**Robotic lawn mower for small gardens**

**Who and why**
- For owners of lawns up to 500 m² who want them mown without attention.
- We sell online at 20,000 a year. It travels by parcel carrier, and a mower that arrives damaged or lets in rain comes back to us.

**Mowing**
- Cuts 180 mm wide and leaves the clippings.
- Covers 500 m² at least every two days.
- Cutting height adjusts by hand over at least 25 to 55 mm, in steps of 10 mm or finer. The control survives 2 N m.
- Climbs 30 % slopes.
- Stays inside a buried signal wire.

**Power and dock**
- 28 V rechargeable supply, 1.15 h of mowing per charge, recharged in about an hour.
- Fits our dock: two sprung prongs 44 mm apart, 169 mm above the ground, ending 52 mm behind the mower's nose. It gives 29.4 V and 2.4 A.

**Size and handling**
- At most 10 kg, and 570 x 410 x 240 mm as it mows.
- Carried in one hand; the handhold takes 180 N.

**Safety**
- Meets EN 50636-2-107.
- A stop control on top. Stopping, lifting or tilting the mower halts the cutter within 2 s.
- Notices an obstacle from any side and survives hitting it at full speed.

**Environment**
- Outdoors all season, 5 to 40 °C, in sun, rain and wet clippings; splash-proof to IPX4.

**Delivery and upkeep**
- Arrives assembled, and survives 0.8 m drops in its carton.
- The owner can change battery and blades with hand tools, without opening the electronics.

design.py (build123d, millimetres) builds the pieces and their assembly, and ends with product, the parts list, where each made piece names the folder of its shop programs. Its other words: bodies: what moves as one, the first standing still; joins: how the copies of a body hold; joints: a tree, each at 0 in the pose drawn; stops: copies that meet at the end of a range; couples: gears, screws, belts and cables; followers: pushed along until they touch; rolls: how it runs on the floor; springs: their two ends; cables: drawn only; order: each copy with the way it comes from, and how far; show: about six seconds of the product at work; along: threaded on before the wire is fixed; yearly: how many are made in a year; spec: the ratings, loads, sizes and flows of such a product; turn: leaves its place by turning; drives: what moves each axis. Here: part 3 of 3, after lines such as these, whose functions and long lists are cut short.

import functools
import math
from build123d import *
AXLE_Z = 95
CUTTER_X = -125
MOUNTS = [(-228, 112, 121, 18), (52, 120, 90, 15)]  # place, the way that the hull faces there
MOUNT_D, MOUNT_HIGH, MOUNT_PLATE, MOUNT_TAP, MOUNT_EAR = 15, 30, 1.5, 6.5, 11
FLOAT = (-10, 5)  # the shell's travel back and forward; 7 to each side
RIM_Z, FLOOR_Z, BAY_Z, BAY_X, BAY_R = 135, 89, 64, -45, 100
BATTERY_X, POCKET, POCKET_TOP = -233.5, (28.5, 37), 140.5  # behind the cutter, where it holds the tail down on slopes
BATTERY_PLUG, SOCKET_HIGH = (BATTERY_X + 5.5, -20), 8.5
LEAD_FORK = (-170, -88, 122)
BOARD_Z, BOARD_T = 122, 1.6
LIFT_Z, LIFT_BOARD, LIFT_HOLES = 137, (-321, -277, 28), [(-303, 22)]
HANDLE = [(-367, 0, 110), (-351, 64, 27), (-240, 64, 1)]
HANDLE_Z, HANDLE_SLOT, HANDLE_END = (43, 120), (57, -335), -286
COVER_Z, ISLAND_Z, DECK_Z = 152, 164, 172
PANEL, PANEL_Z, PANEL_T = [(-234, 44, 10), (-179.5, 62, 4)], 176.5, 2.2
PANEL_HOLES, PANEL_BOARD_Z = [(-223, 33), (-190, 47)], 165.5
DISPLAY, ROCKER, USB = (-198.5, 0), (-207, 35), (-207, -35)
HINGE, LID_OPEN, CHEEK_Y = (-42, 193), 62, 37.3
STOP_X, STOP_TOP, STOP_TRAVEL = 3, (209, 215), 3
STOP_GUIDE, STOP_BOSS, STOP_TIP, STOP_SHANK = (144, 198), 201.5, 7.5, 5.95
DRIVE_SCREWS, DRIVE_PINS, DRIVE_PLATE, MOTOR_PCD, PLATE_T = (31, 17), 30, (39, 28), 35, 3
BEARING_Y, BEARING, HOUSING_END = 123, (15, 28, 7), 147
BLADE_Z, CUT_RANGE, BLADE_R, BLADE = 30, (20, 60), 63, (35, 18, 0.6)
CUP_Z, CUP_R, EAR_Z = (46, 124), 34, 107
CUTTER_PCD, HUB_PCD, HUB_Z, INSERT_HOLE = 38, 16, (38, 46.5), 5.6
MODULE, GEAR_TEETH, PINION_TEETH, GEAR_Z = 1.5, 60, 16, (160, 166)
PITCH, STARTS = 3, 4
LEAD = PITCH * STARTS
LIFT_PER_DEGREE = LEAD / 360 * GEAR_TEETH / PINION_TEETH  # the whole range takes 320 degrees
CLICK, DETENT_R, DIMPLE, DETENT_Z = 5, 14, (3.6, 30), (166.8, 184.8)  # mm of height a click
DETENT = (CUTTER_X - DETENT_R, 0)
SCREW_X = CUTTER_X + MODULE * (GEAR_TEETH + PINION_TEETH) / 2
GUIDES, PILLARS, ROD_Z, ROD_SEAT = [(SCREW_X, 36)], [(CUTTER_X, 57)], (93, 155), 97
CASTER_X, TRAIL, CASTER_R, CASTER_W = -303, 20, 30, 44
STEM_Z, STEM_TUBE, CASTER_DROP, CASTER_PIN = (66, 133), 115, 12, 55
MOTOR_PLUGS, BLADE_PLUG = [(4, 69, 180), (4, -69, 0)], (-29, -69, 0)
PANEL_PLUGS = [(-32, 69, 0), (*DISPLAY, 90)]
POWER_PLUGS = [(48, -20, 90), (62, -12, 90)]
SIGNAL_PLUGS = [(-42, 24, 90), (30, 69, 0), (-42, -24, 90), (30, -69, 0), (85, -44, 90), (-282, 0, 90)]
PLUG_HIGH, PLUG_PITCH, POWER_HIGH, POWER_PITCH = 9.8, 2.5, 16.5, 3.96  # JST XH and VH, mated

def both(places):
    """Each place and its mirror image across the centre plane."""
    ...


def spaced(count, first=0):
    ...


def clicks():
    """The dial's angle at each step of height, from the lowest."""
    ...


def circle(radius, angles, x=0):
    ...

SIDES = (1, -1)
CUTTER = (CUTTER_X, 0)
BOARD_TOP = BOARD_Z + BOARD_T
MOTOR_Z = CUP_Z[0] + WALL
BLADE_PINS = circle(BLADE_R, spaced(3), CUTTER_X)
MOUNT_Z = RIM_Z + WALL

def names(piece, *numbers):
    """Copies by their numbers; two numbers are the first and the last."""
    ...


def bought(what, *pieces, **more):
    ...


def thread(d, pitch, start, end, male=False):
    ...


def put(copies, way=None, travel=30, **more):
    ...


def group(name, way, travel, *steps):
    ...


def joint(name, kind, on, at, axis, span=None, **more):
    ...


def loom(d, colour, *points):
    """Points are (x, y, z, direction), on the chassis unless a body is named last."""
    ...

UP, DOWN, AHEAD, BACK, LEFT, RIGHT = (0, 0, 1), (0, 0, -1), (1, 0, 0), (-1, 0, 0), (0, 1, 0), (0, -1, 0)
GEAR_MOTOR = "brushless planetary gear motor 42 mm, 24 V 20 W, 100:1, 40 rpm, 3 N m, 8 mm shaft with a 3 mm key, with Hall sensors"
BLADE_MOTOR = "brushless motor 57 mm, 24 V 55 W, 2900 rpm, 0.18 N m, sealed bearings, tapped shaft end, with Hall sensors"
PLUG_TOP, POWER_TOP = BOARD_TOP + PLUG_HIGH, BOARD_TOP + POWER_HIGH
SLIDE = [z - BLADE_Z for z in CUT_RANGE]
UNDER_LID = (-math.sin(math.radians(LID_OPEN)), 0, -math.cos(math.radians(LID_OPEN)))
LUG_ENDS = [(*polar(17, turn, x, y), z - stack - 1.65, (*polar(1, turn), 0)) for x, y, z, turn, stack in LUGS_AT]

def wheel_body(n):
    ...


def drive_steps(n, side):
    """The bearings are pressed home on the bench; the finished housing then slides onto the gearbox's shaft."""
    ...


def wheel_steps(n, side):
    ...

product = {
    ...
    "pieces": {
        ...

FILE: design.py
        **bought("push-on vinyl end cap, 20 bore x 28", "Stem cap", material="rubber, soft PVC", finish="black rubber"),
        **bought("penny washer M6, 25 x 1.5", "Wheel washer", material="stainless steel", finish="stainless steel"), **bought("flat rubber washer 3.8 x 9 x 2", "Hinge washer", material="rubber NBR", finish="black rubber"),
        **bought("DIN6799 3.2", "Hinge clip", finish="stainless steel"), **bought("DIN6799 5", "Pinion clip"), **bought("DIN6799 8", "Stem clip"),
        **bought("BEARING 6902-2RS", "Bearing outer ring", "Bearing inner ring"),
        **bought("internal circlip DIN 472 28 x 1.2", "Housing circlip", material="spring steel", finish="blackened steel", flexible=True),
        **bought("external circlip DIN 471 15 x 1", "Axle circlip", material="spring steel", finish="blackened steel", flexible=True),
        **bought("radial shaft seal 15 x 28 x 7, NBR", "Shaft seal", material="rubber NBR", finish="black rubber", grams=7),
        **bought("ORING 47x2", "Motor O-ring"), **bought("ORING 14x1.8", "Dial O-ring"), **bought("ORING 6x1", "Stop O-ring"), **bought("ORING 41x3", "Gearbox O-ring"), **bought("ORING 4x1", "Screw O-ring"),
        **bought("self-adhesive water-repellent acoustic vent, woven polyester, 12 mm", "Vent membrane", material="polyester cloth", finish="white plastic", grams=0.1),
        **bought("MAGNET 15x5", "Bump magnet"), **bought("MAGNET 6x3", "Lift magnet"), **bought("MAGNET 5x3", "Lid magnet"),
        **bought("flanged plastic bush 10 x 12 x 7", "Caster bush", material="acetal (POM)", finish="grey plastic"),
        **bought("flanged plastic bush 6 x 8 x 10", "Wheel bush", material="acetal (POM)", finish="grey plastic"),
        **bought("flanged plastic bush 8 x 10 x 5.5", "Gear bush", material="acetal (POM)", finish="grey plastic"),
        **bought("plain plastic bush 6 x 8 x 10", "Stop bush", material="acetal (POM)", finish="grey plastic"),
        **bought("round trapezoidal nut Tr14 x 12 P3, four starts, knurled brass, 22 x 15", "Lead nut", material="brass", finish="brass"),
        **bought(GEAR_MOTOR, "Gearbox", material="steel", finish="steel", grams=350, threads=[thread(4, 0.7, (*p, 0), (*p, -8)) for p in circle(MOTOR_PCD / 2, spaced(4, 45))]),
        **bought(GEAR_MOTOR, "Drive motor", material="steel and copper", finish="blackened steel", grams=340), **bought(GEAR_MOTOR, "Gearbox shaft", material="steel C45", finish="steel", grams=12),
        **bought(BLADE_MOTOR, "Blade motor", material="steel and copper", finish="aluminium", grams=430, threads=[thread(4, 0.7, (*p, 0), (*p, 7)) for p in circle(CUTTER_PCD / 2, spaced(6, 30))]),
        **bought(BLADE_MOTOR, "Blade rotor", material="steel", finish="steel", grams=170, threads=[thread(4, 0.7, (0, 0, -12), (0, 0, -2.5))]),
        **bought("lithium-ion battery pack 7S1P 18650, 28 V 2.5 Ah, with protection board, thermistor, plug and pull ribbon", "Battery", material="cells", finish="#2a62c8 plastic", grams=420),
        **bought("keyed battery socket with flange and leads, 3 ways, 10 A", "Battery socket", material="PA6", finish="black plastic", grams=3),
        **bought("keyed board socket and plug, 8 ways, 2.5 mm, 3 A", "Motor plug", material="PA6", finish="white plastic", grams=2),
        # One way is spare, so that the panel's lead fits no motor's socket
        **bought("keyed board socket and plug, 9 ways, 2.5 mm, 3 A", "Panel plug", material="PA6", finish="white plastic", grams=2),
        **bought("keyed board socket and plug, 3 ways, 3.96 mm, 10 A", "Power plug", material="PA6", finish="white plastic", grams=2),
        **bought("keyed board socket and plug, 2 ways, 3.96 mm, 10 A", "Charge plug", material="PA6", finish="white plastic", grams=1.5),
        **bought("keyed board socket and plug, 8 ways, 3.96 mm, 10 A", "Blade plug", material="PA6", finish="white plastic", grams=5),
        **bought("keyed board socket and plug, 4 ways, 2.5 mm, 3 A", "Signal plug", material="PA6", finish="white plastic", grams=1),
        **bought("momentary push switch for boards, normally closed, 3.5 mm travel, 30 V 1 A", "Stop switch", "Stop plunger", material="PA6", finish="black plastic", grams=1.5),
        **bought("snap-in round rocker switch with red rocker, 15 mm cut-out, on-off, 3 A 250 V", "Power switch", material="PA6", finish="black plastic", grams=2.5),
        **bought("snap-in round rocker switch with red rocker, 15 mm cut-out, on-off, 3 A 250 V", "Rocker", material="PC", finish="red plastic", grams=0.6),
        **bought("clear sealing boot for a 15 mm round rocker switch", "Rocker boot", material="silicone", finish="clear", grams=1),
        **bought("upright USB type A socket for boards, short body", "USB socket", material="steel", finish="nickel", grams=1.5),

        **bought("liquid crystal glass, 4 digits, 12 pins, 45 x 24", "Display", material="glass", finish="#8a8c8a plastic", grams=7),
    },
    "bodies": {
        "chassis": ["Tub-1"],
        "left wheel": wheel_body(1), "right wheel": wheel_body(2),
        "dial": ["Dial gear-1", "Knob-1", "Knob screw-1", "Knob cap-1"],
        "lead screw": ["Lead screw-1", "Pinion-1", "Pinion clip-1"],
        "cutter": ["Motor cup-1", "Lead nut-1", "Blade motor-1", "Motor O-ring-3", *names("Motor screw", 1, 3), "Guard-1", *names("Guard screw", 1, 3)],
        "spindle": ["Blade rotor-1", "Hub-1", "Hub set screw-1", "Disc-1", *names("Disc screw", 1, 4), *names("Blade insert", 1, 3), *names("Blade screw", 1, 3)],
        **{f"blade {n}": [f"Blade-{n}"] for n in (1, 2, 3)},
        "caster": ["Caster fork-1", "Caster stem-1", "Stem clip-1", "Lift magnet-1", "Caster pin-1"], "caster wheel": ["Caster wheel-1", *names("Wheel bush", 1, 2)],
        "lid": ["Lid-1", *names("Lid magnet", 1, 2)], "hinge pin": ["Hinge pin-1", *names("Hinge clip", 1, 2)],
        "stop": ["Stop button-1", "Stop pin-1", "Stop O-ring-1"], "stop plunger": ["Stop plunger-1"], "rocker": ["Rocker-1"], "usb cap": ["USB cap-1"],
        "detent": ["Detent pin-1"],
        "shell": ["Shell-1", "Trim-1", *names("Bump magnet", 1, 3), *names("Mount head", 1, 4), *names("Mount screw", 5, 8), *names("Trim screw", 1, 8)],
    },
    "joins": [
        *[[m, "Shell-1", "glue"] for m in names("Bump magnet", 1, 3)], ["Hatch pad-1", "Hatch-1", "glue"], ["Lift magnet-1", "Caster stem-1", "glue"], *[[m, "Lid-1", "glue"] for m in names("Lid magnet", 1, 2)],
        *[[f"Bearing outer ring-{k}", f"Bearing housing-{(k + 1) // 2}", "press"] for k in (1, 2, 3, 4)],
        *[[f"Bearing inner ring-{k}", f"Axle-{(k + 1) // 2}", "press"] for k in (1, 2, 3, 4)],
        *[j for n in (1, 2) for j in ([f"Shaft seal-{n}", f"Bearing housing-{n}", "press"], [f"Tyre-{n}", f"Wheel rim-{n}", "press"], [f"Hubcap-{n}", f"Wheel rim-{n}", "snap"],
                                      [f"Gear bush-{n}", "Bridge-1", "press"], [f"Caster bush-{n}", "Tub-1", "press"], [f"Wheel bush-{n}", "Caster wheel-1", "press"],
                                      [f"Wheel rim-{n}", f"Wheel hub-{n}", "overmould"], [f"Stop bush-{n}", "Cover-1", "press"], [f"Contact stud-{n}", f"Charge contact-{n}", "press"])],
        ["Wiper-1", "Tub-1", "glue"], ["Stem cap-1", "Tub-1", "press"], ["Lead nut-1", "Motor cup-1", "press"], ["Pinion clip-1", "Lead screw-1", "snap"],
        *[[i, "Disc-1", "press"] for i in names("Blade insert", 1, 3)],  # the knurled inserts are melted in
        ["Caster stem-1", "Caster fork-1", "press"], ["Caster pin-1", "Caster fork-1", "press"], ["Stem clip-1", "Caster stem-1", "snap"],
        ["Stop pin-1", "Stop button-1", "press"], *[[clip, "Hinge pin-1", "snap"] for clip in names("Hinge clip", 1, 2)], ["Knob cap-1", "Knob-1", "glue"],
        ["Panel-1", "Cover-1", "glue"], ["Window-1", "Panel-1", "glue"], ["Battery socket-1", "Tub-1", "glue"], ["Vent membrane-1", "Cover-1", "glue"],
        ["Power switch-1", "Panel-1", "snap"], ["Rocker boot-1", "Power switch-1", "press"],
        *[[part, "Main board-1", "solder"] for part in ["Stop switch-1", "Panel plug-1", "Blade plug-1", *names("Motor plug", 1, 2), "Power plug-1", "Charge plug-1", *names("Signal plug", 1, 4)]],
        ["Signal plug-5", "Wire board-1", "solder"], ["Signal plug-6", "Lift board-1", "solder"], ["Panel plug-2", "Panel board-1", "solder"], ["Display-1", "Panel board-1", "solder"], ["USB socket-1", "Panel board-1", "solder"],
    ],
    "joints": [
        joint("left wheel", "hinge", "chassis", (0, BEARING_Y + 8, AXLE_Z), LEFT), joint("right wheel", "hinge", "chassis", (0, -BEARING_Y - 8, AXLE_Z), LEFT),
        joint("dial", "hinge", "chassis", (*CUTTER, DECK_Z), UP, [z / LIFT_PER_DEGREE for z in SLIDE], holds_by=["Detent pin-1", "Dial gear-1"]),
        joint("detent", "slide", "chassis", (*DETENT, DETENT_Z[0]), UP, (-0.65, 1.65)),
        joint("lead screw", "hinge", "chassis", (SCREW_X, 0, ROD_Z[1]), UP),
        joint("cutter", "slide", "chassis", (*CUTTER, EAR_Z), UP, SLIDE),
        joint("spindle", "hinge", "cutter", (*CUTTER, MOTOR_Z), UP),
        *[joint(f"blade {n + 1}", "hinge", "spindle", (*p, BLADE_Z), UP) for n, p in enumerate(BLADE_PINS)],
        joint("caster", "turn-slide", "chassis", (CASTER_X, 0, FLOOR_Z), UP, lifted=True) | {"range": {"slide": [-CASTER_DROP, 0], "turn": [-180, 180]}},
        joint("caster wheel", "hinge", "caster", (CASTER_X - TRAIL, 0, CASTER_R), LEFT),
        joint("lid", "hinge", "chassis", (HINGE[0], 0, HINGE[1]), LEFT, (-LID_OPEN, 0), holds_by=["Hinge washer-1", "Lid-1"]),
        joint("hinge pin", "hinge", "chassis", (HINGE[0], 0, HINGE[1]), LEFT),
        joint("stop", "slide", "chassis", (STOP_X, 0, DECK_Z), UP, (-STOP_TRAVEL, 0)),
        joint("stop plunger", "slide", "chassis", (STOP_X, 0, BOARD_TOP + 10), UP, (-STOP_TRAVEL - 0.5, 0)),
        joint("usb cap", "slide", "chassis", (*USB, PANEL_Z), UP, (0, 12), loose=True),
        joint("rocker", "hinge", "chassis", (*ROCKER, PANEL_Z), LEFT, (-20, 0)),
        joint("shell", "slide", "chassis", (*MOUNTS[1][:2], MOUNT_Z + MOUNT_HIGH), AHEAD, FLOAT, flexes="Mount rubber-3"),
    ],
    "stops": [
        {"joint": "cutter", "at": SLIDE[0], "between": ["Lead nut-1", "Tub-1"]}, {"joint": "cutter", "at": SLIDE[1], "between": ["Motor cup-1", "Bridge-1"]},
        {"joint": "lid", "at": 0, "between": ["Lid-1", "Cover-1"]}, {"joint": "lid", "at": -LID_OPEN, "between": ["Lid magnet-1", "Catch screw-1"]},
        {"joint": "stop", "at": 0, "between": ["Stop pin-1", "Cover-1"]}, {"joint": "stop", "at": -STOP_TRAVEL, "between": ["Stop button-1", "Cover-1"]},
        *[{"joint": "shell", "at": end, "between": ["Shell-1", "Cover-1"]} for end in FLOAT],
        {"joint": "caster.slide", "at": 0, "between": ["Caster fork-1", "Caster bush-1"]}, {"joint": "caster.slide", "at": -CASTER_DROP, "between": ["Stem clip-1", "Caster bush-2"]},
    ],
    "couples": [
        {"follows": "lead screw", "drive": "dial", "ratio": -GEAR_TEETH / PINION_TEETH, "between": ["Pinion-1", "Dial gear-1"]},
        {"follows": "cutter", "drive": "lead screw", "ratio": -LEAD / 360, "starts": STARTS, "between": ["Lead nut-1", "Lead screw-1"]},
    ],
    "followers": [{"joint": "stop plunger", "between": ["Stop plunger-1", "Stop pin-1"], "toward": 1}, {"joint": "detent", "between": ["Detent pin-1", "Dial gear-1"], "toward": -1}],
    "springs": [{"copy": "Stop spring-1", "from": ["chassis", [STOP_X, 0, DECK_Z]], "to": ["stop", [STOP_X, 0, STOP_BOSS]]},
                *[{"copy": f"Mount rubber-{n + 1}", "from": ["chassis", [x, y, MOUNT_Z + MOUNT_PLATE]], "to": ["shell", [x, y, MOUNT_Z + MOUNT_HIGH - MOUNT_PLATE]]} for n, (x, y, *_) in enumerate(both(MOUNTS))]],
    # No holding brakes: the wheels' drivers short their windings, or relays do without power, and a relay that drops puts resistors across the blade motor
    "drives": [
        *[{"joint": side + " wheel", "by": [f"Gearbox-{n}", f"Gearbox shaft-{n}"], "rated": 3, "peak": 6, "speed": 240, "brake": False} for n, side in ((1, "left"), (2, "right"))],
        {"joint": "spindle", "by": ["Blade motor-1", "Blade rotor-1"], "rated": 0.18, "peak": 0.24, "speed": 2900 * 6, "brake": False},
    ],
    "rolls": {"along": AHEAD, "wheels": [["left wheel", "Tyre-1"], ["right wheel", "Tyre-2"], ["caster wheel", "Caster wheel-1"]]},
    # Rails. Battery 25.2 V (29.4 full), 8.5 A peak, through a 10 A fuse and a transistor that the rocker turns on.
    # Motor rail: the same, through a second transistor. The normally closed stop switch clears a flip-flop, which stays cleared until START is keyed;
    # that opens this transistor, drops the blade relay and brakes both wheels, without the processor. A 100 ohm feed keeps the drivers awake to hold the brake.
    # Blade relay: dropped by STOP, the processor or the rocker, it takes the motor off its driver and stops it on two 5.6 ohm resistors in about 1 s.
    # Wheel relays: one for each gear motor, with two contacts that close without power and short its three phases. The rocker's transistor feeds their coils; the drivers start only once they are open.
    # Logic: 5 V 0.5 A from a step-down converter for the motors' Hall sensors, coil amplifier and, through a resettable fuse, USB; 3.3 V 0.2 A for processor, tilt, bump and lift sensors and panel.
    # Charge: 29.4 V 2.4 A from the two contacts through a transistor, a shunt and a diode; the processor charges from 0 to 45 C and stops when the current has tapered.
    # Left and right gear motor (1.2 A, limited to 2.4, 3 A plugs) and blade motor (2.6 A, limited to 3.5, 10 A plug): one Hall-commutated driver each; phases and Hall lines in cables 1 to 3.
    # Cables 4 to 6 battery and thermistor, 7 and 8 charge contacts, 9 panel (keys, display, USB), 10 rocker, 11 and 12 rain studs (clamped and filtered on the board), 13 wire coils, 14 lift board (I2C: no answer means stop).
    # Cables 7 to 12 are long enough to be plugged in with the cover held 120 above the tub.
    # Stop switch and tilt sensor sit on the main board. A three-axis Hall sensor under each of the shell's three magnets reads which way it is pushed, and whether it is lifted.
    "cables": [
        *[loom(3.5, "black", (15, s * 20, AXLE_Z + 15, (0.3, s, 0.3)), (18, s * 45, 113, (0, s, 0)), (16, s * 76, 115, (-0.1, s, 0.1)), (11, s * 92, 130, UP), (7, s * 80, 145, (-0.3, -s, 0)), (4, s * 69, PLUG_TOP, DOWN)) for s in SIDES],
        loom(4.5, "black", (CUTTER_X - 16, 0, MOTOR_Z + 56, (-1, 0, 0.9), "cutter"), (CUTTER_X - 38, 0, 114, BACK, "cutter"), (-195, -52, 124, RIGHT), (*LEAD_FORK, AHEAD), (-105, -82, 132, (1, 0.1, 0.35)), (-48, -68, 155, AHEAD), (BLADE_PLUG[0] - 4, BLADE_PLUG[1], POWER_TOP, DOWN)),
        *[loom(2, colour, (BATTERY_PLUG[0], BATTERY_PLUG[1] + 4 * k, POCKET_TOP + SOCKET_HIGH, UP), (-221 + 2 * k, -28 + 3 * k, 158, (0.6, -0.8, 0)), (-200 + 2 * k, -62 + k, 143, (0.5, -0.8, -0.4)), (-160, -98, 133 + 2.5 * k, AHEAD),
               (8, -98, 133 + 2.5 * k, AHEAD), (24 - 2.5 * k, -80, 143, (0.1, 1, 0.3)), (27 - 2.5 * k, -36 + 3 * k, 146, LEFT), (40, POWER_PLUGS[0][1] + 4 * k, 147, AHEAD), (POWER_PLUGS[0][0], POWER_PLUGS[0][1] + 4 * k, POWER_TOP, DOWN))
          for k, colour in ((1, "red"), (0, "white"), (-1, "black"))],
        *[loom(1.8, colour, end, (93, s * 78, 142, (0, s, 0)), (80, s * 92, 141, BACK), (68, s * 76, 140, (0, -s, 0)), (65, s * 52, 140, (-0.1, -s, 0)), (POWER_PLUGS[1][0], POWER_PLUGS[1][1] + s * 10, 147, (0, -s, 0)), (POWER_PLUGS[1][0], POWER_PLUGS[1][1] + s * 2, POWER_TOP, DOWN))
          for end, s, colour in zip(LUG_ENDS[2:], SIDES, ("red", "black"))],
        loom(4, "grey", (*PANEL_PLUGS[1][:2], PANEL_BOARD_Z - BOARD_T - PLUG_HIGH, DOWN), (-195, 22, 132, (0.15, 1, -0.3)), (-160, 82, 118, AHEAD), (-95, 80, 126, (1, 0, 0.4)), (-46, 69, 148, AHEAD), (*PANEL_PLUGS[0][:2], PLUG_TOP, DOWN)),
        loom(2.5, "red", (ROCKER[0], ROCKER[1] + 3.5, PANEL_Z - 19, DOWN), (-206, 50, 145, (0.1, 1, -0.5)), (-160, 92, 110, AHEAD), (-80, 70, 118, (1, -0.9, 0.5)), (-48, 34, 144, (0.5, -1, 0)), (*SIGNAL_PLUGS[0][:2], PLUG_TOP, DOWN)),
        *[loom(1.4, "blue", LUG_ENDS[k], *way, (-75, 88 + 2 * k, 107, AHEAD), (-40, 84 + 2 * k, 136, (1, 0, 0.5)), (4, 95 + 2 * k, 142, AHEAD), (24 + 3 * k, 76, 142, (0.5, -1, 0)), (SIGNAL_PLUGS[1][0] - 1.5 + 3 * k, SIGNAL_PLUGS[1][1], PLUG_TOP, DOWN))
          for k, way in enumerate(([(-155, 80, 152, DOWN), (-140, 88, 138, (1, 0.2, -0.3))], [(-92, 82, 146, DOWN)]))],
        loom(2.5, "grey", (*SIGNAL_PLUGS[4][:2], PLUG_TOP, UP), (74, -49, 144.5, (-1, -0.45, 0)), (41, -64, 144.5, (-1, -0.45, 0)), (*SIGNAL_PLUGS[3][:2], PLUG_TOP, DOWN)),
        loom(2, "white", (*SIGNAL_PLUGS[5][:2], LIFT_Z + BOARD_T + PLUG_HIGH, UP), (-276, -7, 156, (0.6, -0.8, 0)), (-250, -46, 147, (0.7, -0.7, -0.2)), (-170, -90, 142, AHEAD), (-75, -60, 136, (1, 0.8, 0)), (-48, -34, 143, (0.5, 1, 0)), (*SIGNAL_PLUGS[2][:2], PLUG_TOP, DOWN)),
    ],
    "order": [
        put("Tub-1"), put("Caster bush-1", DOWN), put(["Caster bush-2", "Wiper-1", *names("Screw O-ring", 1, 4)], UP, 60), put("Battery socket-1", DOWN, 60),
        *drive_steps(1, 1), *drive_steps(2, -1),
        put(names("Rod", 1, 4), UP, 60), put(names("Rod screw", 1, 4), DOWN),
        *group("cutter", UP, 130, put("Motor cup-1"), put("Lead nut-1", DOWN), put("Lead screw-1", UP, 36, lead=LEAD, at=[SCREW_X, 0, EAR_Z]), put("Motor O-ring-3", UP, 90),
               *group("blade motor", UP, 100, put(["Blade motor-1", "Blade rotor-1"]), put("Hub-1", DOWN), put("Hub set screw-1", AHEAD, 15)), put(names("Motor screw", 1, 3), DOWN)),
        *group("bridge", UP, 30, put("Bridge-1"), put("Gear bush-1", UP), put("Gear bush-2", DOWN)), put(names("Bridge screw", 1, 4), UP), put("Pinion-1", UP), put("Pinion clip-1", BACK, 12), put("Dial gear-1", UP),
        *group("caster", DOWN, 70, put("Caster fork-1"), put("Caster stem-1", UP), put("Lift magnet-1", UP),
               *group("caster wheel", DOWN, 60, put("Caster wheel-1"), put("Wheel bush-1", LEFT), put("Wheel bush-2", RIGHT)), put("Caster pin-1", LEFT, 60)), put("Stem clip-1", BACK, 14), put("Stem cap-1", UP),
        *group("main board", UP, 30, put("Main board-1"), put(["Panel plug-1", "Blade plug-1", *names("Motor plug", 1, 2), "Power plug-1", "Charge plug-1", *names("Signal plug", 1, 4)], UP), put(["Stop switch-1", "Stop plunger-1"], UP)),
        *group("wire board", UP, 30, put("Wire board-1"), put("Signal plug-5", UP)), *group("lift board", UP, 30, put("Lift board-1"), put("Signal plug-6", UP)),
        put(names("Board screw", 1, 8), UP), put("Rim seal-1", UP),
        *group("cover", UP, 70, put("Cover-1"), put("Stop bush-1", DOWN), put("Stop bush-2", UP), put("Vent membrane-1", DOWN), put(names("Screw O-ring", 5, 8), UP),
               *[step for n in (1, 2) for step in group(f"contact {n}", UP, 30, put(f"Charge contact-{n}"), put(f"Contact stud-{n}", UP))],
               put([*names("Rain stud", 1, 2), *names("Catch screw", 1, 2)], UP), put(names("Terminal washer", 1, 4), DOWN), put(names("Stud nut", 1, 2), DOWN), put(names("Ring terminal", 1, 4), DOWN), put(names("Terminal nut", 1, 4), DOWN),
               put("Stop spring-1", UP), put("Stop button-1", UP, 50), *group("stop pin", DOWN, 70, put("Stop pin-1"), put("Stop O-ring-1", UP, 60)),
               *group("panel", UP, 40, put("Panel-1"), put(["Window-1", "USB cap-1"], UP), put("Keypad-1", DOWN),
                      *group("panel board", DOWN, 30, put("Panel board-1"), put(["Display-1", "USB socket-1"], UP), put("Panel plug-2", DOWN)),
                      put(names("Panel screw", 1, 4), DOWN), put(["Power switch-1", "Rocker-1"], UP), put("Rocker boot-1", UP))),
        put(names("Case screw", 1, 12), UP), put(["Detent body-1", "Detent pin-1"], UP),
        put("Dial O-ring-1", UP), put("Dial plate-1", UP), put(names("Dial screw", 1, 4), UP), put("Knob-1", UP), put("Knob screw-1", UP), put("Knob cap-1", UP),
        put("Hinge washer-1", LEFT, 10), put("Hinge washer-2", RIGHT, 10),
        *group("lid", UP, 50, put("Lid-1"), put(names("Lid magnet", 1, 2), UNDER_LID)), put("Hinge pin-1", LEFT, 120), put(names("Hinge clip", 1, 2), UNDER_LID, 8),
        put("Battery-1", DOWN, 70), *group("hatch", DOWN, 30, put("Hatch-1"), put("Hatch pad-1", UP)), put(names("Hatch screw", 1, 4), DOWN),
        {"put": ["Handle-1"], "path": [[0, 0, -1], [-100, 0, 0]]}, put(names("Handle screw", 1, 4), DOWN), put("Guard-1", DOWN, 60), put(names("Guard screw", 1, 3), DOWN),
        *group("disc", DOWN, 30, put("Disc-1"), put(names("Blade insert", 1, 3), DOWN), put(names("Blade", 1, 3), DOWN), put(names("Blade screw", 1, 3), DOWN)), put(names("Disc screw", 1, 4), DOWN),
        *wheel_steps(1, 1), *wheel_steps(2, -1),
        *group("shell", UP, 350, put("Shell-1"), put(names("Bump magnet", 1, 3), DOWN), *[put([f"Mount {part}-{n}" for part in ("foot", "rubber", "head")], DOWN) for n in (1, 2, 3, 4)],
               put(names("Mount screw", 5, 8), UP), put("Trim-1", UP), put(names("Trim screw", 1, 8), DOWN)),
        put(names("Mount screw", 1, 4), DOWN),
    ],
    "show": [
        {"move": {"dial": clicks()[-1]}, "seconds": 1.2}, {"move": {"dial": 0}, "seconds": 1}, {"move": {"lid": -LID_OPEN}, "seconds": 0.8},
        {"move": {"roll": 400, "spindle": -2880}, "seconds": 2.2, "steady": True},
        {"move": {"roll": 0, "spindle": -5040, "caster.turn": 180}, "seconds": 1.8, "steady": True}, {"move": {"stop": -STOP_TRAVEL}, "seconds": 0.4},
    ],
    "spec": {"grams": 9000, "volts": 28, "run_hours": 1.15,
             "loads": [{"joint": "dial", "newton_metres": 2}, {"on": "Handle-1", "newtons": 180, "way": BACK, "at": [HANDLE[0][0] + 2, 0, HANDLE_Z[0] + 8]}]},
}
